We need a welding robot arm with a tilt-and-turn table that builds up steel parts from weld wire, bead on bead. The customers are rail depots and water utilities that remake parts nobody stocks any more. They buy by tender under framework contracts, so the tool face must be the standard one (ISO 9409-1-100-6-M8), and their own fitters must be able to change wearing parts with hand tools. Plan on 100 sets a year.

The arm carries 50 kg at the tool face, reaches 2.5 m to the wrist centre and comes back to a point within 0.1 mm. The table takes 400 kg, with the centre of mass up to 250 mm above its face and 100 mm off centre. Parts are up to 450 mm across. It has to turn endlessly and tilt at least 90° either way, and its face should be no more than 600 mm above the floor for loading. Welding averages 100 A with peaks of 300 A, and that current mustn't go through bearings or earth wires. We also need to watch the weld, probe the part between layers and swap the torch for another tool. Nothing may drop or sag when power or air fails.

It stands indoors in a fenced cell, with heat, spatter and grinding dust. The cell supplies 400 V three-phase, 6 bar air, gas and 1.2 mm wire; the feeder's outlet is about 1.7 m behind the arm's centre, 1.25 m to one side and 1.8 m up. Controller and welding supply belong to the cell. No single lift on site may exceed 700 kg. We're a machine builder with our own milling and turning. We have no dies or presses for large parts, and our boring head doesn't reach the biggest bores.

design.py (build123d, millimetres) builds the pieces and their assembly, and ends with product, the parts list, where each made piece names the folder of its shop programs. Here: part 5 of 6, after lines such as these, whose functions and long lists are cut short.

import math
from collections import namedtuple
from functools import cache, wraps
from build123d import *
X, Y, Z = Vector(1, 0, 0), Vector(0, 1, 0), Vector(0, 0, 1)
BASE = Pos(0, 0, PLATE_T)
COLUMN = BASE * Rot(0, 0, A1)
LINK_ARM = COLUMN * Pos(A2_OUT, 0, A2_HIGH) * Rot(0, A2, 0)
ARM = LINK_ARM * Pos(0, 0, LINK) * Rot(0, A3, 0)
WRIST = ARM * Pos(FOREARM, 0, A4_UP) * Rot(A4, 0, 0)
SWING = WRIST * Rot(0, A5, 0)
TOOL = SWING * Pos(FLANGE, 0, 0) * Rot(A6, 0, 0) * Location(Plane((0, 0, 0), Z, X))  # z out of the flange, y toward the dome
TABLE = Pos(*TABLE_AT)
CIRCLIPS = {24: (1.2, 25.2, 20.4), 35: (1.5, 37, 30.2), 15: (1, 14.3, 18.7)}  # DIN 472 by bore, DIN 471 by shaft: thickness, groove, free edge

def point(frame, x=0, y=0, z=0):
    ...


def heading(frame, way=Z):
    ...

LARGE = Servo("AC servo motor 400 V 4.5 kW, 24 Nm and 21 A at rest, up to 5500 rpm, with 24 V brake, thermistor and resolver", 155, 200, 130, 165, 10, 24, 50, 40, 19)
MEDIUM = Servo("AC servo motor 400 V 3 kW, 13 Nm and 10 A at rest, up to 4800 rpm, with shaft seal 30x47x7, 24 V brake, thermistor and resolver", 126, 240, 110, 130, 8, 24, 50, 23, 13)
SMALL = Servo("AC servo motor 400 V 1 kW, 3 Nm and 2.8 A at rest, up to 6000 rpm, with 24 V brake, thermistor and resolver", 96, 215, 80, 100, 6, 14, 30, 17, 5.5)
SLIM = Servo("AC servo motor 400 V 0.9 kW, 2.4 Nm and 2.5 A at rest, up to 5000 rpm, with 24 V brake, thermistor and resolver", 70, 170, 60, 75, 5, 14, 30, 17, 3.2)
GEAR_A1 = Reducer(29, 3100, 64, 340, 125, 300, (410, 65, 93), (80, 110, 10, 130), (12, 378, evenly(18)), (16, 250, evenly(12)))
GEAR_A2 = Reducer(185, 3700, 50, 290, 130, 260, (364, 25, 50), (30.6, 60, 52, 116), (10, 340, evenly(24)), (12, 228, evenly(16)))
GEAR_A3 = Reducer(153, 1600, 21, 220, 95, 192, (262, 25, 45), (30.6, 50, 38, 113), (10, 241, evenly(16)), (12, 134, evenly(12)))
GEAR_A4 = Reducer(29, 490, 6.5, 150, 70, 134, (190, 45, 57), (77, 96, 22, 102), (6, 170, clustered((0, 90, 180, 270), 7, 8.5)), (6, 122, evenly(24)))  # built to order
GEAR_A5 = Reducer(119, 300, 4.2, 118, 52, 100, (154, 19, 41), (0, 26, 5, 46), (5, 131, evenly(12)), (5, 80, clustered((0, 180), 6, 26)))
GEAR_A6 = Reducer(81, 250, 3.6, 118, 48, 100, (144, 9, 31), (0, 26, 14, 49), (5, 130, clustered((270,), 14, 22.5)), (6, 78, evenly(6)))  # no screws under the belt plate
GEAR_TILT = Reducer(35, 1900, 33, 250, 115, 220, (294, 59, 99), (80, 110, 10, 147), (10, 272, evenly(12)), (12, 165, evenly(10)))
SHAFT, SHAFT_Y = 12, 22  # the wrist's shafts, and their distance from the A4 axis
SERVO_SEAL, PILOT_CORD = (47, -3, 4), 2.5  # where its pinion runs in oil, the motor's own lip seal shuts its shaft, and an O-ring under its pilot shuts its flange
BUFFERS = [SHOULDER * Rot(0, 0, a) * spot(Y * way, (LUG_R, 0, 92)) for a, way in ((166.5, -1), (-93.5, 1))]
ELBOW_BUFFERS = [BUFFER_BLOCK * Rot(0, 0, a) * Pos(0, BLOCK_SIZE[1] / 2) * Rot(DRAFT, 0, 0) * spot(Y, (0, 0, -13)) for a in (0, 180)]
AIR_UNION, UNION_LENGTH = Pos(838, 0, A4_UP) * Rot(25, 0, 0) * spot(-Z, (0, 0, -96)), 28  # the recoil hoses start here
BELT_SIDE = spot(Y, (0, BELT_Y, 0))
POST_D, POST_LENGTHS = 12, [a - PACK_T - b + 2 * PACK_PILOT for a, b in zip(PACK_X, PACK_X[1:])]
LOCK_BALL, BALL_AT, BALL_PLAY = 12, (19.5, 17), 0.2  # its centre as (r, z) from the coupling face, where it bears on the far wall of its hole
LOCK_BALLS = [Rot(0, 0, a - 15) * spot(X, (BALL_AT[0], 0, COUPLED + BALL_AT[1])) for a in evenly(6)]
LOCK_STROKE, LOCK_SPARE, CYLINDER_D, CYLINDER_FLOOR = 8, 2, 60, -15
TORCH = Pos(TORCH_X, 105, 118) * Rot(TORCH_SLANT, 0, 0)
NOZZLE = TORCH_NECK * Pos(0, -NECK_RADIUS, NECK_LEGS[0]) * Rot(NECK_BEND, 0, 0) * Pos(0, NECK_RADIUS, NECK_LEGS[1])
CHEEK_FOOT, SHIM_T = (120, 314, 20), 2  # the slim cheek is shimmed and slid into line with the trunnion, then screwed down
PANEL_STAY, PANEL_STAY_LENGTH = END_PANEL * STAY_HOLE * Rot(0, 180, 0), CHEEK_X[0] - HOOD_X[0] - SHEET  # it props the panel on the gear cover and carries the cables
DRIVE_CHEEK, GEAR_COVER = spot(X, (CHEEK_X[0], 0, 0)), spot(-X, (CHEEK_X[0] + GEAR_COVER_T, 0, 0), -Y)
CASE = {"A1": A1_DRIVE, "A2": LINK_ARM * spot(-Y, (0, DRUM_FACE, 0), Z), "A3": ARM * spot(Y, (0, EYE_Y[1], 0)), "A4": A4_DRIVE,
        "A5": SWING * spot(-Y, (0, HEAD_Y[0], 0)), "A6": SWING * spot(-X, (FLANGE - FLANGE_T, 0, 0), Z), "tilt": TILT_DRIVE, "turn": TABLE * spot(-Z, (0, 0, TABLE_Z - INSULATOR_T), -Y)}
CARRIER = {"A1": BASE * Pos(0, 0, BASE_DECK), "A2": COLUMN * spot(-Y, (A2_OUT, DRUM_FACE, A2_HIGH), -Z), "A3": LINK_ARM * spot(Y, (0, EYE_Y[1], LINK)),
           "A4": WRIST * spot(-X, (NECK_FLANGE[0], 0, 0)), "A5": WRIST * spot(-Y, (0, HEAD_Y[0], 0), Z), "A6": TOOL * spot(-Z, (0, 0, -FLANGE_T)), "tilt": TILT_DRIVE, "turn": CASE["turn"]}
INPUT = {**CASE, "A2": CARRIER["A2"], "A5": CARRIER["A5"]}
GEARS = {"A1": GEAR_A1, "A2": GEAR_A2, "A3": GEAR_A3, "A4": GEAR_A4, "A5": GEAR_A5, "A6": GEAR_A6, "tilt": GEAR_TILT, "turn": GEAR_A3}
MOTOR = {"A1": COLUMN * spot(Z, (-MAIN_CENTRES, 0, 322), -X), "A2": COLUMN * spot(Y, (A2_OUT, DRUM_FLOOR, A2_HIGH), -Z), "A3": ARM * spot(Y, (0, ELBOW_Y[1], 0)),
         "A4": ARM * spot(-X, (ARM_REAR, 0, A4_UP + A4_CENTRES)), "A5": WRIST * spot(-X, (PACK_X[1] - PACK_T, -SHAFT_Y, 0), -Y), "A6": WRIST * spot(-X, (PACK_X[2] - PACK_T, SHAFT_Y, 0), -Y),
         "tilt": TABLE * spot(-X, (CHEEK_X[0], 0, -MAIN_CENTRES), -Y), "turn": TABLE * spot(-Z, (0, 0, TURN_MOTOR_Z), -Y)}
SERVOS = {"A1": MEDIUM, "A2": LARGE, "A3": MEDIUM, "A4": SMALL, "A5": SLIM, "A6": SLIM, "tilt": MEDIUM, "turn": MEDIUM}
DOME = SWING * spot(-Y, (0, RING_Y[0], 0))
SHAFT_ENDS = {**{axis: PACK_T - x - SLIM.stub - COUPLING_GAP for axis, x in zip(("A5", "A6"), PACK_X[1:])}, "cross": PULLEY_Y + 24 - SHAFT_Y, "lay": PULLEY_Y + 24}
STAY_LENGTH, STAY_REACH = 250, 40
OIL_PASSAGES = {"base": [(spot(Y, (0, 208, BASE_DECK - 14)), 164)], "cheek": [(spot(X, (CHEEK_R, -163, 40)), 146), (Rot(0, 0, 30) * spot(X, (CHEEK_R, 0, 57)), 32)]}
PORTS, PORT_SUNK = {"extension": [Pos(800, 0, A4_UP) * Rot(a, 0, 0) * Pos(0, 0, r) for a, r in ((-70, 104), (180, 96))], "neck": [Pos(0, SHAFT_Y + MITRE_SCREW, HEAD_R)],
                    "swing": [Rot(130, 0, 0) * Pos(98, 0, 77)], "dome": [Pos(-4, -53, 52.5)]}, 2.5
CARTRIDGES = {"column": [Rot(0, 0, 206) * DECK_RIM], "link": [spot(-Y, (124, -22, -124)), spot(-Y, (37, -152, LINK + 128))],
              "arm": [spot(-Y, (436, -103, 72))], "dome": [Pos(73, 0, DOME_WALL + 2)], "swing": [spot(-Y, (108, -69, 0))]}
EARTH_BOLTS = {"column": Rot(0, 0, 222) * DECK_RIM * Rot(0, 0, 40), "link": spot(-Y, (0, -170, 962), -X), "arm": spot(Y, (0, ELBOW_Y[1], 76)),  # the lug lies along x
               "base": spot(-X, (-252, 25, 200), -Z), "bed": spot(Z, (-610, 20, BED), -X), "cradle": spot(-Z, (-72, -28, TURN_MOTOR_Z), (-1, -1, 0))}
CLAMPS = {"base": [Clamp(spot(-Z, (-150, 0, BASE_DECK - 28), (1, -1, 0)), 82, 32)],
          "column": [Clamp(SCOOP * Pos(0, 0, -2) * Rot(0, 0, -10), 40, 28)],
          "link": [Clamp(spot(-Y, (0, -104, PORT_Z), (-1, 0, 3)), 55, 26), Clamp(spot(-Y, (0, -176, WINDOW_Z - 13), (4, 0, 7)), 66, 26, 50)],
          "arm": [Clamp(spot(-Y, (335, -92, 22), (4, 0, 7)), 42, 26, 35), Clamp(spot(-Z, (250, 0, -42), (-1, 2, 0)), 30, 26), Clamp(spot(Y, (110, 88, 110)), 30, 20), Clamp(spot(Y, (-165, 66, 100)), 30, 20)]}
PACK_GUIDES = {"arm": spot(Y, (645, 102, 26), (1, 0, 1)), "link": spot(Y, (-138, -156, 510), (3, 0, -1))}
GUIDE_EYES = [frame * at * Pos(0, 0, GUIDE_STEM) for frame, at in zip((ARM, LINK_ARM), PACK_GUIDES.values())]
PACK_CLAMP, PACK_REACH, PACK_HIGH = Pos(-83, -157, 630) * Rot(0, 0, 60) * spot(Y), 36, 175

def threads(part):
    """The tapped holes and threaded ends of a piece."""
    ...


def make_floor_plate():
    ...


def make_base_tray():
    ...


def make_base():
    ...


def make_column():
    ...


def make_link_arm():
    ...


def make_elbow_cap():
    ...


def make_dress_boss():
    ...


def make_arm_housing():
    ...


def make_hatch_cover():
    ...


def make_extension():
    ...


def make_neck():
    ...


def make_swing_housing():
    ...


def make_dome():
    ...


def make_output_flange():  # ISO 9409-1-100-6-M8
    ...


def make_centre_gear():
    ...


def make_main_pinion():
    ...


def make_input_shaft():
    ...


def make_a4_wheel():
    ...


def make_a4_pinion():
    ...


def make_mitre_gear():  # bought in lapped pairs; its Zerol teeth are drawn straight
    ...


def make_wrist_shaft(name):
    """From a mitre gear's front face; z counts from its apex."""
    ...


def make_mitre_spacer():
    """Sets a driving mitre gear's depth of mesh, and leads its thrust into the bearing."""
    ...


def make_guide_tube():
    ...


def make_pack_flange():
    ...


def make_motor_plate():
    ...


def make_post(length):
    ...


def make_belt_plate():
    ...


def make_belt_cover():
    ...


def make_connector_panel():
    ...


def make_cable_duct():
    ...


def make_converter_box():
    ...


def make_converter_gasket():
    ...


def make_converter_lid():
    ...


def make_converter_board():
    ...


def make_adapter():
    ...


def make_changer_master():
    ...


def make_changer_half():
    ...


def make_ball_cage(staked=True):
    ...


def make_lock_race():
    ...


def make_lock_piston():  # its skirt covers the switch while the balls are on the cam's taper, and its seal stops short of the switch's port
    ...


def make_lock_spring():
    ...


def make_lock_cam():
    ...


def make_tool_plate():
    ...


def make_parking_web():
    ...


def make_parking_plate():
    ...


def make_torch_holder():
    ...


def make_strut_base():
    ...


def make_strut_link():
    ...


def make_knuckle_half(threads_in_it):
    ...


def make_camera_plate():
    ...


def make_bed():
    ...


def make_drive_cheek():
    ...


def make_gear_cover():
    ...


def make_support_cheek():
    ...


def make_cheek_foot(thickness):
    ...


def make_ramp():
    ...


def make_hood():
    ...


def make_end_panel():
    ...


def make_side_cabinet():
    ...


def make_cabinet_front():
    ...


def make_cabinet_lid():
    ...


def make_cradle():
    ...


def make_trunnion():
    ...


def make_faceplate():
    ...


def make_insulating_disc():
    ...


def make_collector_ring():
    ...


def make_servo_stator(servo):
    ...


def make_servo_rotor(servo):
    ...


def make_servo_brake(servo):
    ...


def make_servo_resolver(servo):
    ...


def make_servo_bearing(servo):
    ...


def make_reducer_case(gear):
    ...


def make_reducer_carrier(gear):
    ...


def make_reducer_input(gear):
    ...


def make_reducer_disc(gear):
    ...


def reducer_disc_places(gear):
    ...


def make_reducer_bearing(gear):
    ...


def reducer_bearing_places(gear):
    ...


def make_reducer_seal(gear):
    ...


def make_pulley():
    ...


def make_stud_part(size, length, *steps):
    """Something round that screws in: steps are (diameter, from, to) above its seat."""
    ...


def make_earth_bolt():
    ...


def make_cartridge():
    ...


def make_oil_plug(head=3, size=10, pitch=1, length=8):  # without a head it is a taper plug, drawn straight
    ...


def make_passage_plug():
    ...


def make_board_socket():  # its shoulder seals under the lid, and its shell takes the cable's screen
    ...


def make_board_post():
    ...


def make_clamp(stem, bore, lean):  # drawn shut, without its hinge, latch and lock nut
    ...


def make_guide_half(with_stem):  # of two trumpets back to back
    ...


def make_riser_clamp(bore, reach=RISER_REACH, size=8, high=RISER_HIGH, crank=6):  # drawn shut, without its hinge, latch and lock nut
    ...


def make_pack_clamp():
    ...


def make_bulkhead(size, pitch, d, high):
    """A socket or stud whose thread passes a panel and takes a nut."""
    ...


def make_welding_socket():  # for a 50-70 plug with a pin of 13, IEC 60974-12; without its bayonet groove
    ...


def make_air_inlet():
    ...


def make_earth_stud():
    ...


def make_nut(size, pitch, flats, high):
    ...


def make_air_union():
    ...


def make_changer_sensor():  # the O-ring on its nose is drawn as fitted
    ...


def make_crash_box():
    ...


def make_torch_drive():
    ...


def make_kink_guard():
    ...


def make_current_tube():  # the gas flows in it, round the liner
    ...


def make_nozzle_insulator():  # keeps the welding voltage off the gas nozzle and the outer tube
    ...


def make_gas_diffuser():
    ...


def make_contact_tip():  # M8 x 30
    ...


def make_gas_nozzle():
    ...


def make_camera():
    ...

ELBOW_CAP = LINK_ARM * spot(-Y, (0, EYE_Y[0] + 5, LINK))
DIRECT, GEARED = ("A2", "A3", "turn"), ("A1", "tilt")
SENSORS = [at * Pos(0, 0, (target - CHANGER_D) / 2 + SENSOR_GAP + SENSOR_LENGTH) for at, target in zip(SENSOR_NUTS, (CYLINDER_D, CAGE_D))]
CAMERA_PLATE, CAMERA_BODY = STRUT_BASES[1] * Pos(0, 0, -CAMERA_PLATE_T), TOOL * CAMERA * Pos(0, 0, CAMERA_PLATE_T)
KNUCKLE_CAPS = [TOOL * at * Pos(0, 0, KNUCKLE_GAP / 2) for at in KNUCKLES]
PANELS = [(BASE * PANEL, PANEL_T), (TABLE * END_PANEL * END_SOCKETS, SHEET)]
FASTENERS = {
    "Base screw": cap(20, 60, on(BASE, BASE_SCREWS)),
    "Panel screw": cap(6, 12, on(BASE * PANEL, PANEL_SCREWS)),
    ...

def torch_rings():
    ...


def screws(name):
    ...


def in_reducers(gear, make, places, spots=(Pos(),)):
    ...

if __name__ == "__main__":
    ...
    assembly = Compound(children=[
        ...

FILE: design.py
        *in_reducers(GEAR_A3, make_reducer_disc, CARRIER, reducer_disc_places(GEAR_A3)),  # Medium reducer disc
        *in_reducers(GEAR_A3, make_reducer_bearing, CASE, reducer_bearing_places(GEAR_A3)),  # Medium reducer bearing
        *in_reducers(GEAR_A3, make_reducer_seal, CASE),  # Medium reducer seal
        *in_reducers(GEAR_A4, make_reducer_case, CASE),  # A4 reducer case
        *in_reducers(GEAR_A4, make_reducer_carrier, CARRIER),  # A4 reducer carrier
        *in_reducers(GEAR_A4, make_reducer_input, INPUT),  # A4 reducer input
        *in_reducers(GEAR_A4, make_reducer_disc, CARRIER, reducer_disc_places(GEAR_A4)),  # A4 reducer disc
        *in_reducers(GEAR_A4, make_reducer_bearing, CASE, reducer_bearing_places(GEAR_A4)),  # A4 reducer bearing
        *in_reducers(GEAR_A4, make_reducer_seal, CASE),  # A4 reducer seal
        *in_reducers(GEAR_A5, make_reducer_case, CASE),  # A5 reducer case
        *in_reducers(GEAR_A5, make_reducer_carrier, CARRIER),  # A5 reducer carrier
        *in_reducers(GEAR_A5, make_reducer_input, INPUT),  # A5 reducer input
        *in_reducers(GEAR_A5, make_reducer_disc, CARRIER, reducer_disc_places(GEAR_A5)),  # A5 reducer disc
        *in_reducers(GEAR_A5, make_reducer_bearing, CASE, reducer_bearing_places(GEAR_A5)),  # A5 reducer bearing
        *in_reducers(GEAR_A5, make_reducer_seal, CASE),  # A5 reducer seal

        *in_reducers(GEAR_A6, make_reducer_case, CASE),  # A6 reducer case
        *in_reducers(GEAR_A6, make_reducer_carrier, CARRIER),  # A6 reducer carrier
        *in_reducers(GEAR_A6, make_reducer_input, INPUT),  # A6 reducer input
        *in_reducers(GEAR_A6, make_reducer_disc, CARRIER, reducer_disc_places(GEAR_A6)),  # A6 reducer disc
        *in_reducers(GEAR_A6, make_reducer_bearing, CASE, reducer_bearing_places(GEAR_A6)),  # A6 reducer bearing
        *in_reducers(GEAR_A6, make_reducer_seal, CASE),  # A6 reducer seal
        *in_reducers(GEAR_TILT, make_reducer_case, CASE),  # Tilt reducer case
        *in_reducers(GEAR_TILT, make_reducer_carrier, CARRIER),  # Tilt reducer carrier
        *in_reducers(GEAR_TILT, make_reducer_input, INPUT),  # Tilt reducer input
        *in_reducers(GEAR_TILT, make_reducer_disc, CARRIER, reducer_disc_places(GEAR_TILT)),  # Tilt reducer disc
        *in_reducers(GEAR_TILT, make_reducer_bearing, CASE, reducer_bearing_places(GEAR_TILT)),  # Tilt reducer bearing
        *in_reducers(GEAR_TILT, make_reducer_seal, CASE),  # Tilt reducer seal
        *screws("Base screw"),  # Base screw
        *screws("Panel screw"),  # Panel screw
        *screws("Tray screw"),  # Tray screw
        *screws("Socket screw"),  # Socket screw
        *screws("A1 hub screw"),  # A1 hub screw
        *screws("A1 ring screw"),  # A1 ring screw
        *screws("Centre gear screw"),  # Centre gear screw
        *screws("Main motor screw"),  # Main motor screw
        *screws("A2 motor screw"),  # A2 motor screw
        *screws("A4 motor screw"),  # A4 motor screw
        *screws("Wrist motor screw"),  # Wrist motor screw
        *screws("A2 hub screw"),  # A2 hub screw
        *screws("A2 ring screw"),  # A2 ring screw
        *screws("A3 hub screw"),  # A3 hub screw
        *screws("A3 ring screw"),  # A3 ring screw
        *screws("Cap screw"),  # Cap screw
        *screws("Hatch screw"),  # Hatch screw
        *screws("Clip screw"),  # Clip screw
        *screws("Seam screw"),  # Seam screw
        *screws("A4 ring screw"),  # A4 ring screw
        *screws("A4 hub screw"),  # A4 hub screw
        *screws("A4 wheel screw"),  # A4 wheel screw
        *screws("Pack screw"),  # Pack screw
        *screws("Post screw"),  # Post screw
        *screws("A5 hub screw"),  # A5 hub screw
        *screws("A5 ring screw"),  # A5 ring screw
        *screws("Dome screw"),  # Dome screw
        *screws("Blanking screw"),  # Blanking screw
        *screws("A6 ring screw"),  # A6 ring screw
        *screws("A6 hub screw"),  # A6 hub screw
        *screws("Belt plate screw"),  # Belt plate screw
        *screws("Tensioner screw"),  # Tensioner screw
        *screws("Belt cover screw"),  # Belt cover screw
        *screws("Main set screw"),  # Main set screw
        *screws("Wrist set screw"),  # Wrist set screw
        *screws("Box screw"),  # Box screw
        *screws("Board screw"),  # Board screw
        *screws("Lid screw"),  # Lid screw
        *screws("Tool screw"),  # Tool screw
        *screws("Cage screw"),  # Cage screw
        *screws("Race screw"),  # Race screw
        *screws("Cam screw"),  # Cam screw
        *screws("Plate screw"),  # Plate screw
        *screws("Crash box screw"),  # Crash box screw
        *screws("Holder screw"),  # Holder screw
        *screws("Torch screw"),  # Torch screw
        *screws("Web screw"),  # Web screw
        *screws("Parking screw"),  # Parking screw
        *screws("Strut screw"),  # Strut screw
        *screws("Guide screw"),  # Guide screw
        *screws("Knuckle screw"),  # Knuckle screw
        *screws("Camera screw"),  # Camera screw
        *screws("Tilt ring screw"),  # Tilt ring screw
        *screws("Tilt hub screw"),  # Tilt hub screw
        *screws("Gear cover screw"),  # Gear cover screw
        *screws("Turn ring screw"),  # Turn ring screw
        *screws("Faceplate screw"),  # Faceplate screw
        *screws("Foot screw"),  # Foot screw
        *screws("Cheek screw"),  # Cheek screw
        *screws("Ramp screw"),  # Ramp screw
        *screws("Guard screw"),  # Guard screw
        *screws("Collector screw"),  # Collector screw
        *screws("Brush screw"),  # Brush screw
        *screws("Stay screw"),  # Stay screw
        *screws("Hood screw"),  # Hood screw
    ])

    # ------------------------------------------------------------ pieces
    TURQUOISE, SLATE, BLACK, BLUE, ORANGE = "#00b2da paint", "#44586a paint", "black paint", "#14609f anodised aluminium", "#f59a1c anodised aluminium"
    IRON, CAST_ALLOY, ALLOY, STEEL, SHEET_STEEL = "ductile iron", "aluminium A356", "aluminium 6061-T6", "mild steel S235", "steel DC01"
    GEAR_STEEL, SHAFT_STEEL, TOUGH_STEEL = "case-hardening steel 16MnCr5", "steel C45", "alloy steel 42CrMo4"
    SERVO_NAMES = {MEDIUM: "Main servo", LARGE: "A2 servo", SMALL: "A4 servo", SLIM: "Wrist servo"}
    GEAR_NAMES = {**{GEARS[a]: f"{a.capitalize()} reducer" for a in GEARS}, GEAR_A3: "Medium reducer"}

    def made(material, finish, parts):
        return {name: {"folder": name.lower().replace(" ", "_"), "material": material, "finish": finish, "threads": threads(part)} for name, part in parts.items()}

    def bought(what, finish, grams, part=None, material="steel"):
        return {"bought": what, "finish": finish, "material": material, "grams": round(grams), **({"threads": threads(part)} if part else {})}

    pieces = {
        **made(IRON, BLACK, {"Base": make_base()}),
        **made(IRON, TURQUOISE, {"Column": make_column(), "Link arm": make_link_arm(), "Cradle": make_cradle()}),
        **made(CAST_ALLOY, TURQUOISE, {"Arm housing": make_arm_housing(), "Extension": make_extension(), "Neck": make_neck(), "Swing housing": make_swing_housing()}),
        **made(ALLOY, TURQUOISE, {"Dome": make_dome(), "Elbow cap": make_elbow_cap(), "Belt plate": make_belt_plate(), "Belt cover": make_belt_cover(),
                                  "Hatch cover": make_hatch_cover(), "Converter box": make_converter_box(), "Converter lid": make_converter_lid()}),
        **made(ALLOY, "aluminium", {"Cable duct": make_cable_duct(), "Pack flange": make_pack_flange(), "Motor plate": make_motor_plate(), "Tool plate": make_tool_plate(), "Torch holder": make_torch_holder(), "Camera plate": make_camera_plate()}),
        **made(ALLOY, "#2a2c33 anodised aluminium", {"Adapter": make_adapter(), "Parking web": make_parking_web(), "Parking plate": make_parking_plate()}),
        **made(ALLOY, ORANGE, {"Changer master": make_changer_master(), "Changer half": make_changer_half()}),
        **made(ALLOY, BLUE, {"Strut base": make_strut_base(), "Strut link": make_strut_link(),
                             "Knuckle cap": make_knuckle_half(False), "Knuckle back": make_knuckle_half(True)}),
        **made(GEAR_STEEL, "steel", {"Main pinion": make_main_pinion(), "A4 pinion": make_a4_pinion(), "Centre gear": make_centre_gear(), "A4 wheel": make_a4_wheel(),
                                     "Lock cam": make_lock_cam(), "Lock race": make_lock_race()}),
        **made(SHAFT_STEEL, "steel", {"A5 shaft": make_wrist_shaft("A5"), "A6 shaft": make_wrist_shaft("A6"), "Cross shaft": make_wrist_shaft("cross"),
                                      "Lay shaft": make_wrist_shaft("lay"), "Mitre spacer": make_mitre_spacer(),
                                      "Short post": make_post(POST_LENGTHS[0]), "Long post": make_post(POST_LENGTHS[1]), "Cable stay": make_post(STAY_LENGTH), "Panel stay": make_post(PANEL_STAY_LENGTH)}),
        **made(SHAFT_STEEL, TURQUOISE, {"Trunnion": make_trunnion(), "Dress boss": make_dress_boss()}),
        **made(TOUGH_STEEL, "steel", {"Input shaft": make_input_shaft(), "Output flange": make_output_flange(), "Ball cage": make_ball_cage(), "Lock piston": make_lock_piston()}),
        **made(STEEL, BLACK, {"Floor plate": make_floor_plate()}),
        **made(STEEL, "blackened steel", {"Guide tube": make_guide_tube()}),
        **made(STEEL, SLATE, {"Bed": make_bed(), "Drive cheek": make_drive_cheek(), "Support cheek": make_support_cheek(), "Cheek foot": make_cheek_foot(CHEEK_FOOT[2]), "Ramp": make_ramp(), "Gear cover": make_gear_cover()}),
        **made(SHEET_STEEL, SLATE, {"Hood": make_hood(), "End panel": make_end_panel()}),
        **made(SHEET_STEEL, "zinc steel", {"Base tray": make_base_tray(), "Cheek shim": make_cheek_foot(SHIM_T)}),
        **made(SHEET_STEEL, "#26343f paint", {"Side cabinet": make_side_cabinet(), "Cabinet front": make_cabinet_front(), "Connector panel": make_connector_panel()}),
        **made(STEEL, TURQUOISE, {"Cabinet lid": make_cabinet_lid()}),
        **made("copper", "copper", {"Collector ring": make_collector_ring()}),
        **made(STEEL, "nickel", {"Faceplate": make_faceplate()}),
        **made("FR4", "green plastic", {"Converter board": make_converter_board()}),
        **made("rubber", "black rubber", {"Converter gasket": make_converter_gasket()}),
        **made("spring steel", "steel", {"Lock spring": make_lock_spring()}),
        **made("phenolic laminate", "#6b4423 plastic", {"Insulating disc": make_insulating_disc()}),
        **{name: {"bought": f"{standard} M{size}x{length}"} for name, (standard, size, length, _) in FASTENERS.items()},
        **{f"{name} pin": {"bought": f"ISO2338 {size}"} for name, size in (("Base", "16x40"), ("Seam", "8x20"), ("Belt plate", "5x16"), ("Tool", "8x24"), ("Cover", "8x24"))},
        **{f"{name} diamond pin": bought(f"hardened diamond locating pin {size} with m6 press shank", "steel", grams) for name, size, grams in (("Base", "16x40", 52), ("Seam", "8x20", 7), ("Cover", "8x24", 8))},
        "Guide pin": bought("hardened locating pin 10x45 with taper nose and s6 press shank", "steel", 24),
        "Guide bush": bought("hardened bush DIN 179 10.05x15x16", "steel", 12),
        "Changer sensor": bought("inductive switch M8x1 24 V, for steel only, range 1.5 mm, with O-ring, tight to 10 bar", "black plastic", 20, make_changer_sensor(), "brass"),
        "Sensor nut": bought("lock nut M8x1", "nickel", 3, make_nut(8, 1, 13, 4), "brass"),
        **{f"{name} bearing {ring} ring": {"bought": f"BEARING {number}"} for name, number in (("Pinion", 6202), ("Shaft", 6901)) for ring in ("inner", "outer")},
        **{f"{name} bearing {ring} ring": bought(what, "steel", grams) for ring in ("inner", "outer")
           for name, what, grams in (("Swing", "deep-groove ball bearing 6808-2RS C3", 17), ("Trunnion", "self-aligning ball bearing 2210-2RS", 290))},
        "Earth nut": {"bought": "ISO4032 M8"},
        "Earth washer": bought("toothed lock washer DIN 6798 A 8.4", "steel", 1),
        "Lock ball": {"bought": f"BALL {LOCK_BALL}"},
        "Rod seal": {"bought": "ORING 15.5x2"},
        "Cylinder seal": {"bought": "ORING 61x2"},
        "Hose clip": bought("cushioned P-clip 8, DIN 3016", "black rubber", 6),
        "Air union": bought("twin push-in union for 4 mm hose with a sensor lead's coupler, on an M8 stem", "black plastic", 45, make_air_union(), "aluminium"),
        "Motor socket": bought("modular heavy-duty panel socket size 24B with gasket and leading earth, 690 V: 4 poles of 40 A, 20 of 16 A, 24 for brakes and thermistors", "dark grey paint", 450, material="aluminium"),
        "Data socket": bought("M23 panel socket, 12 poles, with M20x1.5 mounting thread", "nickel", 70, make_bulkhead(20, 1.5, 29, 24), "brass"),
        **{name: bought("welding panel socket 50-70, 400 A, in a keyed insulating body", finish, grams, part, material)
           for name, finish, grams, part, material in (("Welding socket", "brass", 100, make_welding_socket(), "brass"), ("Socket body", "black plastic", 22, None, "PA6-GF30"))},
        "Socket insulator": bought("rear insulating bush for a welding panel socket 50-70", "black plastic", 6, material="PA6-GF30"),
        "Earth stud": bought("earth stud M8 with collar, threaded at both ends", "brass", 22, make_earth_stud(), "brass"),
        "Earth bolt": bought("earth bolt M6 with toothed collar and nut", "brass", 12, make_earth_bolt(), "brass"),
        "Flange nut": {"bought": "ISO10511 M4"},
        "Socket nut": bought("lock nut M20x1.5", "nickel", 11, make_nut(20, 1.5, 26, 5), "brass"),
        "Thin nut": bought("lock nut M12x1", "nickel", 2, make_nut(12, 1, 15, 3), "brass"),
        "Air inlet": bought("bulkhead push-in union M12x1 for 4 mm hose", "nickel", 16, make_air_inlet(), "brass"),
        "Board socket": bought("screened M12 panel socket for boards, 8 poles, IP67, with its O-ring", "nickel", 11, make_board_socket(), "brass"),
        "Insulating bush": bought("flanged insulating bush M12, epoxy-glass laminate", "#b9b47a plastic", 3, material="FR4"),
        **{f"{name} washer": {"bought": f"ISO7089 M{size}"} for name, size in (("Faceplate", 12), ("Foot", 16))},
        "Tube seal": bought("radial lip seal 75x95x10", "black rubber", 45, material="rubber FKM"),
        "Input seal": bought("radial lip seal 45x62x7", "black rubber", 18, material="rubber FKM"),
        "Pilot seal": {"bought": f"ORING {MEDIUM.pilot - 2 * PILOT_CORD:g}x{PILOT_CORD}"},
        "Pinion seal": bought("radial lip seal 15x35x7", "black rubber", 9, material="rubber FKM"),
        "Shaft seal": bought("radial lip seal 12x20x5", "black rubber", 2, material="rubber FKM"),
        "Cross seal": bought("radial lip seal 12x24x5", "black rubber", 3, material="rubber FKM"),
        "End cap": bought("rubber-coated sealing cap 26x6.5", "black rubber", 5, material="rubber NBR"),
        **{f"{name} circlip": {**bought(f"circlip DIN {standard} {size}x{CIRCLIPS[size][0]}", "blackened steel", grams, material="spring steel"), "flexible": True}
           for name, standard, size, grams in (("Neck", 472, 24, 2), ("Extension", 472, 35, 4), ("Pinion", 471, 15, 1))},
        "Mitre gear": bought("Zerol mitre gear, module 2, 18 teeth, case-hardened and ground, bore 12 with keyway", "steel", 55, make_mitre_gear()),
        "Piston seal": bought("piston seal 60x55x3.6", "black rubber", 2, material="rubber NBR"),
        "Grommet": bought("open edge grommet 36/30", "black rubber", 9, material="rubber EPDM"),
        "Wrist key": bought("parallel key DIN 6885 A 4x4x14", "steel", 2),
        "Buffer": bought("polyurethane stop buffer 40x18 with M8 stud", "black rubber", 45, make_stud_part(8, 12, (40, 0, 9), (34, 9, 18))),
        "Elbow buffer": bought("polyurethane stop buffer 25x12 with M6 stud", "black rubber", 15, make_stud_part(6, 12, (25, 0, 12))),
        "Board post": bought("hexagon spacer M3x8, male-female", "brass", 2, make_board_post(), "brass"),
        "Line shaft": bought("carbon-fibre line shaft 24x930 with a clamp hub and a jaw hub, 6000 rpm", "black plastic", 560),
        **{name: bought(f"jaw coupling clamp hub 30, bore {bore}", "aluminium", 27, material="aluminium") for name, bore in (("Coupling", SHAFT), ("Motor hub", SLIM.shaft))},
        "Spider": bought("backlash-free coupling spider 30, 98 Shore A, 12.5 Nm", "red plastic", 4, material="polyurethane"),
        "Pulley": bought("timing pulley HTD 5M, 24 teeth, bore 12 with keyway", "aluminium", 45, make_pulley(), "aluminium"),
        "Belt": bought("timing belt HTD 305-5M, 12 wide", "black rubber", 14, material="rubber CR"),
        **{f"Tensioner {part}": bought("eccentric belt tensioner, HTD 5M wheel of 18 teeth on sealed ball bearings", "steel", 18) for part in ("hub", "wheel")},
        "Oil plug": bought("screw plug DIN 908 M10x1", TURQUOISE, 7, make_oil_plug()),
        "Taper plug": bought("taper plug DIN 906 M10x1", TURQUOISE, 4, make_oil_plug(0)),
        "Passage plug": bought("magnetic taper plug DIN 906 M16x1.5", "zinc steel", 13, make_passage_plug()),
        "Zeroing cartridge": bought("zeroing gauge cartridge M8", TURQUOISE, 9, make_cartridge()),
        "Air fitting": bought("push-in fitting M5 for 4 mm hose", "nickel", 5, make_stud_part(5, 4, (10, 0, 14)), "brass"),
        **{f"{name} clamp": bought(f"hinged cable clamp {bore} on an M8 {'swivel ' if lean else ''}stem of {stem}", "black plastic", 30 + stem, make_clamp(stem, bore, lean))
           for name, where, k in (("Base", "base", 0), ("Column", "column", 0), ("Shoulder", "link", 0), ("Elbow", "link", 1), ("Side", "arm", 0), ("Arm", "arm", 1), ("Rear", "arm", 2))
           for _, stem, bore, lean in [CLAMPS[where][k]]},
        "Pack clamp": bought("hinged cable clamp 26 on a cranked M10 steel stem", "black plastic", 260, make_pack_clamp()),
        "Pack guide": bought("split sliding holder 38 with two trumpets, on an M8 stem", "black plastic", 120, make_guide_half(True), "PA6"),
        "Pack guide cap": bought("cap of the split sliding holder 38", "black plastic", 70, material="PA6"),
        **{f"{name} clamp": bought(f"hinged cable clamp {bore} on a cranked M8 stem", "black plastic", 60 + bore, make_riser_clamp(bore)) for name, bore in (("Riser", 32), ("Cradle", 16), ("Return", 20))},
        "Stay clamp": bought("hinged cable clamp 16 on a cranked M6 stem", "black plastic", 50, make_riser_clamp(16, STAY_REACH, 6)),
        "Probe": bought("touch probe 24 V with stylus", "#e8823c plastic", 30, make_stud_part(5, 10, (13, 0, 78))),
        "Probe stylus": bought("touch probe 24 V with stylus", "steel", 3),
        **{name: bought("torch neck 22 degrees, 400 A, with insulated outer tube and wire liner", finish, grams, part, material) for name, finish, grams, part, material in (
            ("Torch neck", "nickel", 36, None, "brass"), ("Neck insulation", "white plastic", 9, None, "PTFE"), ("Current tube", "copper", 66, make_current_tube(), "copper"), ("Neck liner", "steel", 11, None, "steel"))},
        "Nozzle insulator": bought("gas nozzle insulator M12x1 / M20x1", "black plastic", 5, make_nozzle_insulator(), "mica laminate"),
        "Gas diffuser": bought("tip holder and gas diffuser M12x1 / M8", "brass", 17, make_gas_diffuser(), "brass"),
        "Contact tip": bought("contact tip M8x30 for 1.2 wire, CuCrZr", "copper", 16, make_contact_tip(), "copper"),
        "Gas nozzle": bought("conical gas nozzle 16, M20x1", "copper", 78, make_gas_nozzle(), "copper"),
        "Crash box": bought("magnetic torch collision box with insulating flange", "#15202b plastic", 950, make_crash_box(), "aluminium"),
        "Kink guard": bought("ribbed kink guard 30 with an M16x1.5 hose pack nipple", "black plastic", 70, make_kink_guard(), "PA6"),
        **{name: bought("push-pull torch drive 400 A with wire motor", finish, grams, part, "aluminium")
           for name, finish, grams, part in (("Torch drive", "stainless steel", 1300, make_torch_drive()), ("Hose nut", "black plastic", 15, torch_rings()[0]), ("Torch nut", "black plastic", 100, torch_rings()[1]), ("Torch collar", "brass", 7, torch_rings()[2]))},
        "Camera": bought("weld camera, power over Ethernet, 6 W", "aluminium", 420, make_camera(), "aluminium"),
        "Camera window": bought("weld camera, power over Ethernet, 6 W", "black plastic", 15, material="glass"),
        "White disc": bought("refractory calcium silicate disc 500x12", "white plastic", 2100, material="ceramic"),
        "Brush holder": bought("sprung carbon brush in an insulated cartridge, 400 A", "brass", 520, material="brass"),
        "Brush": bought("sprung carbon brush in an insulated cartridge, 400 A", "dark grey plastic", 190, material="copper graphite"),
    }
    for name in ("A2 ring screw", "A3 ring screw", "A4 ring screw", "A4 hub screw", "A6 ring screw", "Cap screw", "Belt cover screw", "Hatch screw", "Seam screw", "Dome screw", "Blanking screw"):
        pieces[name]["finish"] = TURQUOISE  # their heads are touched up after assembly
    pieces["Ball cage"]["set"] = True
    for servo, name in SERVO_NAMES.items():
        inside = {"stator": (make_servo_stator, "copper"), "rotor": (make_servo_rotor, "steel"), "brake": (make_servo_brake, "steel"), "resolver": (make_servo_resolver, "copper"), "bearing": (make_servo_bearing, "steel")}
        density = 750 * servo.kg / sum(inside[part][0](servo).volume for part in (*inside, "bearing"))
        for part, (make, finish) in inside.items():
            pieces[f"{name} {part}"] = bought(servo.name, finish, density * make(servo).volume)
        pieces[f"{name} housing"] = bought(servo.name, "#2b2a30 paint", 250 * servo.kg, material="aluminium")
    pieces["Main servo seal"] = bought(MEDIUM.name, "black rubber", 12, material="rubber FKM")
    for gear, name in GEAR_NAMES.items():
        paint = "blackened steel" if gear in (GEAR_A1, GEAR_TILT) else TURQUOISE
        what = f"cycloidal reducer {gear.ratio}:1, {gear.torque} Nm, {'sealed and greased' if gear is GEAR_A3 else 'for an oil bath'}, with angular-contact output bearings" + " and a splined input" * (gear in (GEAR_A2, GEAR_A3))
        inside = {"case": (make_reducer_case, 1), "carrier": (make_reducer_carrier, 1), "input": (make_reducer_input, 1), "disc": (make_reducer_disc, 2), "bearing": (make_reducer_bearing, 2)}
        density = 1000 * gear.kg / sum(count * make(gear).volume for make, count in inside.values())
        for part, (make, _) in inside.items():
            pieces[f"{name} {part}"] = bought(what, paint if part == "case" else "steel", density * make(gear).volume, make(gear))
        pieces[f"{name} seal"] = bought(what, "black rubber", make_reducer_seal(gear).volume / 600, material="rubber FKM")

    # ------------------------------------------------------------ order of assembly; each step also names the body that carries its copies
    bodies, joins = {"ground": []}, []

    def copies(name, *numbers):
        return [f"{name}-{n}" for n in numbers]

    def carry(body, *names):
        bodies.setdefault(body, []).extend(names)
        return list(names)

    def step(names, frame=Pos(), way=Z, travel=80, path=(), **words):
        return {"put": names, **({"path": [[round(v * move.length, 3) for v in heading(frame, move)] for move in path]} if path else {"from": heading(frame, way), "travel": travel}), **words}

    def put(body, names, *how, pressed_in=None, **words):
        names = [names] if isinstance(names, str) else names
        joins.extend([name, pressed_in, "press"] for name in names if pressed_in)
        return step(carry(body, *names), *how, **words)

    def group(name, steps, *how, **words):
        return [{"group": name, "steps": steps}, step([f"@{name}"], *how, **words)]

    def screwed(body, name, first=1, last=None, deep=0, singly=False):
        _, _, length, spots = FASTENERS[name]
        ways = {}
        for n in range(first, (last or len(spots)) + 1):
            ways.setdefault(n if singly else tuple(round(v, 4) for v in heading(spots[n - 1])), []).append(n)
        return [put(body, copies(name, *numbers), spots[numbers[0] - 1], Z, length + deep + 2) for numbers in ways.values()]

    def servo_copy(axis, part, k=0, each=1):
        return f"{SERVO_NAMES[SERVOS[axis]]} {part}-{each * [a for a in SERVOS if SERVOS[a] is SERVOS[axis]].index(axis) + k + 1}"

    def gear_copy(axis, part, k=0, each=1):
        return f"{GEAR_NAMES[GEARS[axis]]} {part}-{each * (axis == 'turn') + k + 1}"

    def servo_unit(axis, body):
        fixed = [servo_copy(axis, part) for part in ("housing", "stator", "brake", "resolver", *["seal"] * (SERVOS[axis] is MEDIUM))] + [servo_copy(axis, "bearing", k, 2) for k in (0, 1)]
        return carry(body, *fixed) + carry(f"{axis} rotor", servo_copy(axis, "rotor"))

    def gear_unit(axis, case, carrier, driver):
        return (carry(case, gear_copy(axis, "case"), gear_copy(axis, "seal"), *[gear_copy(axis, "bearing", k, 2) for k in (0, 1)])
                + carry(carrier, gear_copy(axis, "carrier"), *[gear_copy(axis, "disc", k, 2) for k in (0, 1)]) + carry(driver, gear_copy(axis, "input")))

    def bearing(name, n, turning, fixed, shaft=None, housing=None):
        """A ring is pressed onto the shaft or into the housing that is named; otherwise it slides on its seat."""
        inner, outer = f"{name} bearing inner ring-{n}", f"{name} bearing outer ring-{n}"
        joins.extend([ring, seated, "press"] for ring, seated in ((inner, shaft), (outer, housing)) if seated)
        return carry(turning, inner) + carry(fixed, outer)

    def geared_reducer(axis, n, case, carrier):
        return [step(gear_unit(axis, case, carrier, f"{axis} input")), put(f"{axis} input", f"Centre gear-{n}", INPUT[axis]), *screwed(f"{axis} input", "Centre gear screw", 6 * n - 5, 6 * n)]

    def main_motor(axis, body, housing):
        """A motor takes its pinion or input shaft on the bench, and goes in with it."""
        rotor, at, k = f"{axis} rotor", MOTOR[axis], (GEARED + DIRECT).index(axis) + 1
        fitted = put(rotor, f"Main pinion-{k}" if axis in GEARED else f"Input shaft-{k - 2}", at, -Z)
        seal = put(body, f"Pilot seal-{k}", at) if axis in GEARED else put(body, f"Input seal-{k - 2}", at, pressed_in=housing)
        n = int(servo_copy(axis, "rotor")[-1])
        return [seal, *group(f"{axis} motor", [step(servo_unit(axis, body)), fitted, *screwed(rotor, "Main set screw", k, k, 4)], at, Z, 220 if axis in DIRECT else 80),
                *screwed(body, "A2 motor screw" if axis == "A2" else "Main motor screw", 4 * n - 3, 4 * n)]

    def panel(n, name, sockets, nuts, bushes=()):
        at = PANELS[n - 1][0]
        return [put("ground", name), put("ground", [f"Motor socket-{n}", f"Data socket-{n}", f"Earth stud-{n}", *sockets], at),
                *screwed("ground", "Socket screw", 4 * n - 3, 4 * n), put("ground", copies("Flange nut", *range(4 * n - 3, 4 * n + 1)), at, -Z, 30),
                put("ground", [f"Earth washer-{n}", *bushes], at, -Z, 30), put("ground", [f"Socket nut-{n}", f"Earth nut-{3 * n - 2}", *nuts], at, -Z, 30),
                put("ground", f"Earth nut-{3 * n - 1}", at, -Z, 30), put("ground", f"Earth nut-{3 * n}", at, Z, 30)]

    def circlip(body, name, groove, *how):
        joins.append([name, groove, "snap"])
        return put(body, name, *how)

    def drive_shaft(axis, n, gear):
        """A shaft goes in through the front of the neck's head, and takes its gear through the open side."""
        rotor, shaft = f"{axis} rotor", f"{axis} shaft-1"
        fitted = [put(rotor, shaft), step(bearing("Shaft", n, rotor, "wrist", shaft), WRIST, X), put(rotor, f"Mitre spacer-{n}", WRIST, X), put(rotor, f"Wrist key-{n}", WRIST, -Y, 20, pressed_in=shaft)]
        return [put("wrist", f"Shaft seal-{n}", WRIST, X, 120, pressed_in="Neck-1"), *group(f"{axis} drive shaft", fitted, WRIST, X, SHAFT_ENDS[axis] + 70),
                circlip("wrist", f"Neck circlip-{n}", "Neck-1", WRIST, X, 110), put(rotor, f"Mitre gear-{gear}", WRIST, path=(X * 18, -Y * 130)), *screwed(rotor, "Wrist set screw", gear, gear)]

    def coupled_motor(axis, n, body, travel):
        """A motor takes its hub and spider on the bench, and plugs onto its shaft."""
        rotor, at = f"{axis} rotor", MOTOR[axis]
        joins.append([f"Motor hub-{n}", servo_copy(axis, "rotor"), "clamp"])
        return group(f"{axis} motor", [step(servo_unit(axis, body)), put(rotor, f"Motor hub-{n}", at, -Z, 40), put(rotor, f"Spider-{n}", at, -Z, 20)], at, Z, travel)

    def switch(n):
        """It is screwed in to its gap, and locked there."""
        return group(f"switch {n}", [put("tool", f"Changer sensor-{n}"), put("tool", f"Sensor nut-{n}", SENSORS[n - 1], -Z)], SENSORS[n - 1])

    def knuckle(n, *between):
        at = KNUCKLE_CAPS[n - 1]
        return [put("tool", f"Knuckle back-{n}", at, path=(-Z * 8, X * 90)), *between, put("tool", f"Knuckle cap-{n}", at, Z, 8), *screwed("tool", "Knuckle screw", 2 * n - 1, 2 * n)]

    turret = [
        put("column", "Column-1"), put("column", "Tube seal-1", BASE, -Z, 100, pressed_in="Column-1"),
        *group("A1 gearing", geared_reducer("A1", 1, "column", "ground"), BASE, -Z, 100), *screwed("column", "A1 ring screw"),
        *group("foot", [put("ground", "Base-1"), put("ground", "Guide tube-1", pressed_in="Base-1")], BASE, -Z, 240), *screwed("ground", "A1 hub screw")]
    link = [
        put("link", "Link arm-1"), put("link", "Shoulder clamp-1", LINK_ARM, -Y, 220), put("link", "Earth bolt-2", LINK_ARM, -Y, 140), put("link", "Elbow clamp-1", LINK_ARM, path=(-Y * 12, Z * 22 + X * 8, -Y * 140)),
        step(gear_unit("A2", "link", "column", "A2 rotor"), LINK_ARM, Y, 120), *screwed("link", "A2 ring screw"),
        put("link", copies("Dress boss", 1, 2, 3, 4) + copies("Zeroing cartridge", 2, 3), LINK_ARM, -Y, 20)]
    arm = [
        put("arm", "Arm housing-1"), step(gear_unit("A3", "arm", "link", "A3 rotor"), ARM, -Y, 120), *screwed("arm", "A3 ring screw"),
        put("arm", ["Seam pin-1", "Seam diamond pin-1"], ARM, X, pressed_in="Arm housing-1"), put("arm", "Cable duct-1", ARM, -X, 260),
        put("arm", "Grommet-1", ARM, -X, 30, pressed_in="Cable duct-1"), put("arm", "Grommet-2", ARM, path=(X * 300, Y * 150), pressed_in="Cable duct-1"),
        *screwed("arm", "Stay screw", 2, 2), put("arm", "Cable stay-2", ARM, -X, 20), put("arm", "Stay clamp-2", ARM, -X, 20),
        *[put("arm", f"Elbow buffer-{n}", ARM * at, Z, 16) for n, at in enumerate(ELBOW_BUFFERS, 1)], put("arm", ["Zeroing cartridge-4", "Side clamp-1"], ARM, -Y, 20),
        put("arm", "Arm clamp-1", ARM, -Z, 20), put("arm", [*copies("Rear clamp", 1, 2), "Earth bolt-3"], ARM, Y, 20)]
    swing = [
        put("swing", "Swing housing-1"), put("A6 lay shaft", "Mitre gear-5", SWING, path=(-Y * 5, X * 90)),
        *group("lay shaft", [put("A6 lay shaft", "Lay shaft-1"), step(bearing("Shaft", 6, "A6 lay shaft", "swing", "Lay shaft-1"), SWING, -Y),
                             put("A6 lay shaft", "Wrist key-4", SWING, X, 20, pressed_in="Lay shaft-1")], SWING, Y),
        *screwed("A6 lay shaft", "Wrist set screw", 5, 5), circlip("swing", "Neck circlip-5", "Swing housing-1", SWING, Y), put("swing", "Cross seal-2", SWING, Y, pressed_in="Swing housing-1"),
        put("swing", "Taper plug-4", SWING * PORTS["swing"][0], Z, 20),
        *group("A6 gearing", [step(gear_unit("A6", "swing", "tool", "A6 input")), put("A6 input", "Mitre gear-6", SWING, -X), *screwed("A6 input", "Wrist set screw", 6, 6)], SWING, X), *screwed("swing", "A6 ring screw"),
        *group("A5 gearing", [step(gear_unit("A5", "swing", "wrist", "A5 input")), put("A5 input", "Mitre gear-2", SWING, Y), *screwed("A5 input", "Wrist set screw", 2, 2)], SWING, -Y), *screwed("swing", "A5 ring screw")]
    pinion = [put("A4 rotor", "A4 pinion-1"), *[step(bearing("Pinion", n, "A4 rotor", "arm", "A4 pinion-1"), ARM, -X) for n in (2, 1)], circlip("A4 rotor", "Pinion circlip-1", "A4 pinion-1", ARM, -X)]
    gear_case = [
        put("arm", "Extension-1"), put("arm", "Tube seal-3", ARM, -X, pressed_in="Extension-1"), *group("pinion", pinion, ARM, -X, 120),
        circlip("arm", "Extension circlip-1", "Extension-1", ARM, -X), put("arm", "Pinion seal-1", ARM, -X, pressed_in="Extension-1"), put("A4 rotor", "Line shaft-1", ARM, -X),
        put("arm", "Air union-1", ARM * AIR_UNION, Z, 20), *[put("arm", f"Taper plug-{n}", ARM * at, Z, 20) for n, at in enumerate(PORTS["extension"], 1)]]
    wrist = [
        put("wrist", "Neck-1"), *drive_shaft("A6", 2, 3), put("A6 cross shaft", "Mitre gear-4", WRIST, path=(X * 8, -Y * 130)),
        *group("cross shaft", [put("A6 cross shaft", "Cross shaft-1"), step(bearing("Shaft", 4, "A6 cross shaft", "wrist", "Cross shaft-1"), WRIST, -Y),
                               put("A6 cross shaft", "Wrist key-3", WRIST, Z, 20, pressed_in="Cross shaft-1")], WRIST, Y), *screwed("A6 cross shaft", "Wrist set screw", 4, 4),
        circlip("wrist", "Neck circlip-3", "Neck-1", WRIST, Y), put("wrist", "Cross seal-1", WRIST, Y, pressed_in="Neck-1"), circlip("wrist", "Neck circlip-4", "Neck-1", WRIST, Y),
        step(bearing("Shaft", 5, "A6 cross shaft", "wrist", "Cross shaft-1"), WRIST, Y), *drive_shaft("A5", 1, 1),
        put("wrist", copies("End cap", 1, 2), WRIST, X, 20, pressed_in="Neck-1"), put("wrist", "Taper plug-3", WRIST, Z, 20),
        *group("A4 gearing", [step(gear_unit("A4", "arm", "wrist", "A4 input")), put("A4 input", "A4 wheel-1", ARM, -X), *screwed("A4 input", "A4 wheel screw")], WRIST, -X, 460), *screwed("wrist", "A4 hub screw", singly=True),
        *group("gear case", gear_case, ARM, -X, 400), *screwed("arm", "A4 ring screw", singly=True),
        *group("front frame", [put("wrist", "Pack flange-1"), put("wrist", copies("Short post", 1, 2, 3, 4), WRIST, -X), *screwed("wrist", "Post screw", 1, 4)], WRIST, -X, 300), *screwed("wrist", "Pack screw"),
        step(bearing("Shaft", 3, "A6 rotor", "wrist", "A6 shaft-1"), WRIST, -X, 280), step(bearing("Shaft", 8, "A5 rotor", "wrist", "A5 shaft-1"), WRIST, -X), put("A5 rotor", "Coupling-1", WRIST, -X),
        *group("rear frame", [put("wrist", "Motor plate-1"), put("wrist", copies("Long post", 1, 2, 3, 4), WRIST, -X), *screwed("wrist", "Post screw", 9, 12)], WRIST, -X, 240), *screwed("wrist", "Post screw", 5, 8),
        *coupled_motor("A5", 1, "wrist", 280), *screwed("wrist", "Wrist motor screw", 1, 4), put("A6 rotor", "Coupling-2", WRIST, -X),
        *group("rear plate", [put("wrist", "Motor plate-2"), put("wrist", "Cable stay-1", WRIST, -X), *screwed("wrist", "Post screw", 17, 17)], WRIST, -X), *screwed("wrist", "Post screw", 13, 16),
        *coupled_motor("A6", 2, "wrist", 300), *screwed("wrist", "Wrist motor screw", 5, 8), put("wrist", "Stay clamp-1", WRIST, -X, 20),
        *group("swing", swing, WRIST, -Y, 180), *screwed("wrist", "A5 hub screw"),
        put("swing", copies("Belt plate pin", 1, 2), SWING, Y, pressed_in="Swing housing-1"), put("swing", "Belt plate-1", SWING, Y), *screwed("swing", "Belt plate screw"),
        step(bearing("Swing", 1, "wrist", "swing", housing="Belt plate-1"), SWING, Y), step(bearing("Shaft", 7, "A6 lay shaft", "swing", "Lay shaft-1"), SWING, Y),
        put("A6 cross shaft", "Wrist key-5", WRIST, Z, 10, pressed_in="Cross shaft-1"), put("A6 lay shaft", "Wrist key-6", SWING, X, 10, pressed_in="Lay shaft-1"),
        put("A6 cross shaft", "Pulley-1", SWING, Y), put("A6 lay shaft", "Pulley-2", SWING, Y), *screwed("A6 cross shaft", "Wrist set screw", 7, 7), *screwed("A6 lay shaft", "Wrist set screw", 8, 8),
        put("swing", "Belt-1", SWING, Y), step(carry("swing", "Tensioner hub-1") + carry("A6 tensioner", "Tensioner wheel-1"), SWING * BELT_SIDE, path=(-Y * 11, Z * 40)), *screwed("swing", "Tensioner screw"),
        put("swing", "Belt cover-1", SWING, Y), *screwed("swing", "Belt cover screw"),
        put("swing", "Dome-1", DOME), *screwed("swing", "Dome screw"), put("swing", ["Oil plug-5", "Taper plug-5", *copies("Zeroing cartridge", 5, 6)], DOME, Z, 20), *screwed("swing", "Blanking screw"),
        *group("flange", [put("tool", "Output flange-1"), put("tool", "Tool pin-1", TOOL, pressed_in="Output flange-1")], TOOL), *screwed("tool", "A6 hub screw", deep=8)]
    changer = [
        put("tool", "Changer master-1"), put("tool", copies("Guide pin", 1, 2), TOOL, pressed_in="Changer master-1"), put("tool", copies("Air fitting", 1, 2), TOOL, -Y),
        *switch(1),
        *group("piston", [put("lock", "Lock piston-1"), put("lock", "Piston seal-1", TOOL, -Z, 20)], TOOL, -Z), put("tool", "Rod seal-1", TOOL), put("tool", "Cylinder seal-1", TOOL, -Z),
        put("tool", "Ball cage-1", TOOL), *screwed("tool", "Cage screw", deep=6), put("lock", "Lock cam-1", TOOL), *screwed("lock", "Cam screw"),
        *[put("tool", f"Lock ball-{n}", TOOL * at, Z, 20) for n, at in enumerate(LOCK_BALLS, 1)]]
    unlocked = {**{name: [-LOCK_STROKE * v for v in heading(TOOL)] for name in bodies["lock"]}, **{f"Lock ball-{n}": [-3 * v for v in heading(TOOL * at)] for n, at in enumerate(LOCK_BALLS, 1)}}
    camera = [put("tool", ["Camera-1", "Camera window-1"]), put("tool", "Camera plate-1", CAMERA_PLATE), *screwed("tool", "Camera screw"), put("tool", "Strut base-2", CAMERA_PLATE), *screwed("tool", "Strut screw", 3, 4)]

    camera_strut = [put("tool", "Strut base-1", TOOL), *screwed("tool", "Strut screw", 1, 2), *knuckle(1, put("tool", "Strut link-1", KNUCKLE_CAPS[0])), *knuckle(2, put("tool", "Strut link-2", KNUCKLE_CAPS[1])),
                    *knuckle(3, *group("camera", camera, KNUCKLE_CAPS[2], path=(Z * 9, X * 70)))]
    torch = [put("tool", ["Torch drive-1", "Hose nut-1", "Torch nut-1", "Torch collar-1"]), put("tool", "Kink guard-1", TOOL * TORCH, -Z, 20),
             put("tool", ["Torch neck-1", "Neck insulation-1", "Current tube-1", "Neck liner-1"], TOOL * TORCH),
             *[put("tool", f"{name}-1", TOOL * NOZZLE) for name in ("Nozzle insulator", "Gas diffuser", "Contact tip", "Gas nozzle")]]
    tool_half = [put("tool", "Changer half-1"), put("tool", copies("Guide bush", 1, 2), TOOL, -Z, pressed_in="Changer half-1"), put("tool", "Lock race-1", TOOL), *screwed("tool", "Race screw", deep=18), *switch(2)]
    tooling = [
        put("arm", "Pack guide-1", ARM, Y, 20), put("link", "Pack guide-2", LINK_ARM, Y, 20), put("link", "Pack clamp-1", LINK_ARM * PACK_CLAMP, Z, 20),
        put("tool", "Adapter-1", TOOL), put("tool", "Lock spring-1", TOOL), *group("changer", changer, TOOL), *screwed("tool", "Tool screw", deep=12),
        *group("tool half", tool_half, TOOL, aside=unlocked),
        put("tool", "Tool plate-1", TOOL), *screwed("tool", "Plate screw", deep=7), put("tool", "Crash box-1", TOOL), *screwed("tool", "Crash box screw"),
        *camera_strut, put("tool", ["Probe-1", "Probe stylus-1"], TOOL, -Y, 20),
        put("tool", "Parking web-1", TOOL, X), *screwed("tool", "Web screw", deep=6), put("tool", "Parking plate-1", TOOL, Y), *screwed("tool", "Parking screw", deep=6),
        put("tool", "Torch holder-1", TOOL, Y), *screwed("tool", "Holder screw", deep=8), *group("torch", torch, TOOL * TORCH, Y), *screwed("tool", "Torch screw", deep=7),
        *[s for n, (body, at) in enumerate(zip(PACK_GUIDES, GUIDE_EYES), 1) for s in (put(body, f"Pack guide cap-{n}", at, Z, 30), *screwed(body, "Guide screw", 2 * n - 1, 2 * n))]]  # over the hose pack
    cradle = [  # its trunnion and guide tube are pressed in on the bench
        put("cradle", "Cradle-1"), put("cradle", "Trunnion-1", TABLE, X, pressed_in="Cradle-1"), put("cradle", "Guide tube-2", TABLE, -X, pressed_in="Cradle-1"),
        step(bearing("Trunnion", 1, "cradle", "ground", "Trunnion-1"), TABLE, X), *screwed("cradle", "Guard screw"),
        step(gear_unit("turn", "cradle", "table", "turn rotor"), TABLE, Z, 140), *screwed("cradle", "Turn ring screw"), *main_motor("turn", "cradle", "Cradle-1"),
        put("cradle", ["Cradle clamp-1", "Return clamp-1", "Earth bolt-6"], TABLE, -Z, 20), put("cradle", ["Brush holder-1", "Brush-1"], TABLE, -Z, 160), *screwed("cradle", "Brush screw")]
    table = [put("table", "Faceplate-1"), put("table", "Collector ring-1", TABLE, -Z), *screwed("table", "Collector screw")]
    stand = [put("ground", "Bed-1"), put("ground", ["Base pin-2", "Base diamond pin-2"], pressed_in="Bed-1"), put("ground", "Drive cheek-1"), *screwed("ground", "Cheek screw", deep=17)]  # on trestles
    positioner = [
        *group("stand", stand), put("ground", "Ramp-1"), *screwed("ground", "Ramp screw"), put("ground", "Earth bolt-5"),
        step(gear_unit("tilt", "ground", "cradle", "tilt input"), TABLE, X), *screwed("ground", "Tilt ring screw", singly=True),
        *group("cradle", cradle, TABLE, X, 230), *screwed("cradle", "Tilt hub screw", deep=90), put("ground", "Cheek shim-1", TABLE, X),
        *group("support", [put("ground", "Cheek foot-1"), put("ground", "Support cheek-1")], TABLE, X), put("ground", copies("Foot washer", 1, 2, 3, 4)), *screwed("ground", "Foot screw"),
        put("tilt input", "Centre gear-2", TABLE, -X), *screwed("tilt input", "Centre gear screw", 7, 12), put("ground", ["Cover pin-1", "Cover diamond pin-1"], TABLE, -X, pressed_in="Drive cheek-1"),
        put("ground", "Gear cover-1", TABLE, -X), *screwed("ground", "Gear cover screw", deep=7), put("ground", "Tube seal-2", TABLE, -X, pressed_in="Gear cover-1"),
        *[put("ground", f"Passage plug-{n}", TABLE * DRIVE_CHEEK * at, Z, 20) for n, (at, _) in enumerate(OIL_PASSAGES["cheek"], 2)],
        *main_motor("tilt", "ground", "Gear cover-1"), *screwed("ground", "Stay screw", 1, 1), put("ground", "Panel stay-1", TABLE, -X),
        *group("end panel", panel(2, "End panel-1", ["Welding socket-1", "Socket body-1"], ["Socket nut-3"], ["Socket insulator-1"]), TABLE, -X), *screwed("ground", "Hood screw", 7, 7), *screwed("ground", "Hood screw", 1, 2),
        put("table", "Insulating disc-1"), *group("table", table), *[put("table", copies(name, *range(1, 13))) for name in ("Insulating bush", "Faceplate washer")],
        *screwed("table", "Faceplate screw", deep=13), put("table", "White disc-1"),
        *group("hood", [put("ground", "Hood-1"), put("ground", "Side cabinet-1", TABLE, -Y), put("ground", "Cabinet front-1", TABLE, -Y), put("ground", "Cabinet lid-1")], TABLE, Z, 480), *screwed("ground", "Hood screw", 3, 6)]
    robot = [  # built and wired on trestles
        *turret, put("ground", "Passage plug-1", BASE, Y, 20), put("ground", "Base clamp-1", BASE, -Z, 130), put("ground", "Earth bolt-4", BASE, -X, 120),
        put("column", "Riser clamp-1", COLUMN, path=(Z * 12, -X * 110, Z * 200)), *main_motor("A1", "column", "Column-1"), put("column", ["Oil plug-1", "Oil plug-2"], BASE, Z, 20), put("column", "Column clamp-1", BASE, Z, 160),
        *[put("column", name, COLUMN * at, Z, 20) for name, at in (("Zeroing cartridge-1", CARTRIDGES["column"][0]), ("Earth bolt-1", EARTH_BOLTS["column"]))],
        *[put("column", f"Buffer-{n}", COLUMN * at, Z, 16) for n, at in enumerate(BUFFERS, 1)],
        put("column", "Converter box-1"), *screwed("column", "Box screw"), put("column", copies("Board post", 1, 2, 3, 4), BASE, Z, 30),
        *group("board", [put("column", "Converter board-1"), put("column", copies("Board socket", *range(1, 8)), BASE, Z, 30)], BASE, Z, 30), *screwed("column", "Board screw", deep=30, singly=True),
        put("column", "Converter gasket-1", BASE, Z, 30), put("column", "Converter lid-1", BASE, Z, 30), *screwed("column", "Lid screw", deep=30, singly=True), put("column", copies("Thin nut", *range(3, 10)), BASE, Z, 30),
        *group("link arm", link, LINK_ARM, -Y, 30), *screwed("column", "A2 hub screw"), put("column", copies("Oil plug", 3, 4), COLUMN, Y), *main_motor("A2", "column", "Column-1"),
        *group("arm", arm, ARM, Y), *screwed("link", "A3 hub screw", deep=60), put("link", "Elbow cap-1", ELBOW_CAP), *screwed("link", "Cap screw"), *main_motor("A3", "arm", "Arm housing-1"),
        *group("wrist", wrist, ARM, X, 920), *screwed("arm", "Seam screw", deep=20, singly=True), *coupled_motor("A4", 3, "arm", 60), *screwed("arm", "A4 motor screw"),
        put("arm", "Hatch cover-1", ARM, Y, 12), *screwed("arm", "Hatch screw"), put("arm", copies("Hose clip", 1, 2), ARM, Y, 12), *screwed("arm", "Clip screw"),
        *group("connector panel", panel(1, "Connector panel-1", copies("Air inlet", 1, 2), copies("Thin nut", 1, 2)), BASE, -X), *screwed("ground", "Panel screw"),
        put("ground", "Base tray-1", BASE, -Z), *screwed("ground", "Tray screw")]
    order = [*positioner, put("ground", "Floor plate-1"), put("ground", ["Base pin-1", "Base diamond pin-1"], pressed_in="Floor plate-1"), *group("robot", robot, BASE, Z, 120), *screwed("ground", "Base screw", deep=4, singly=True),
             *tooling]
    joins += [
        *[[a, b, "weld"] for a, b in (("Support cheek-1", "Cheek foot-1"), ("Side cabinet-1", "Hood-1"), ("Cabinet front-1", "Side cabinet-1"), ("Cabinet lid-1", "Side cabinet-1"))],  # MAG fillets
        ["Line shaft-1", "A4 pinion-1", "clamp"], ["Coupling-1", "A5 shaft-1", "clamp"], ["Coupling-2", "A6 shaft-1", "clamp"], ["Cable duct-1", "Arm housing-1", "glue"],
        ["White disc-1", "Faceplate-1", "glue"],  # dabs of heat-proof silicone, cut through to renew it
        *[[name, "Converter board-1", "solder"] for name in copies("Board socket", *range(1, 8))],
        *[[f"Knuckle cap-{n}", ball, "clamp"] for n, pair in enumerate((("Strut base-1", "Strut link-1"), ("Strut link-1", "Strut link-2"), ("Strut link-2", "Strut base-2")), 1) for ball in pair]]

    # ------------------------------------------------------------ motion
    def hinge(name, fixed, moves, frame, way=Z, limits=None, pose=0):
        return {"name": name, "type": "hinge", "on": fixed, "moves": moves, "at": point(frame), "axis": heading(frame, way), **({"range": [end - pose for end in limits]} if limits else {})}

    def couple(follows, drive, ratio, *between, **words):
        return {"follows": follows, "drive": drive, "ratio": ratio, "between": list(between), **words}

    MOTOR_ON = {"A1": "column", "A2": "column", "A3": "arm", "A4": "arm", "A5": "wrist", "A6": "wrist", "tilt": "ground", "turn": "cradle"}
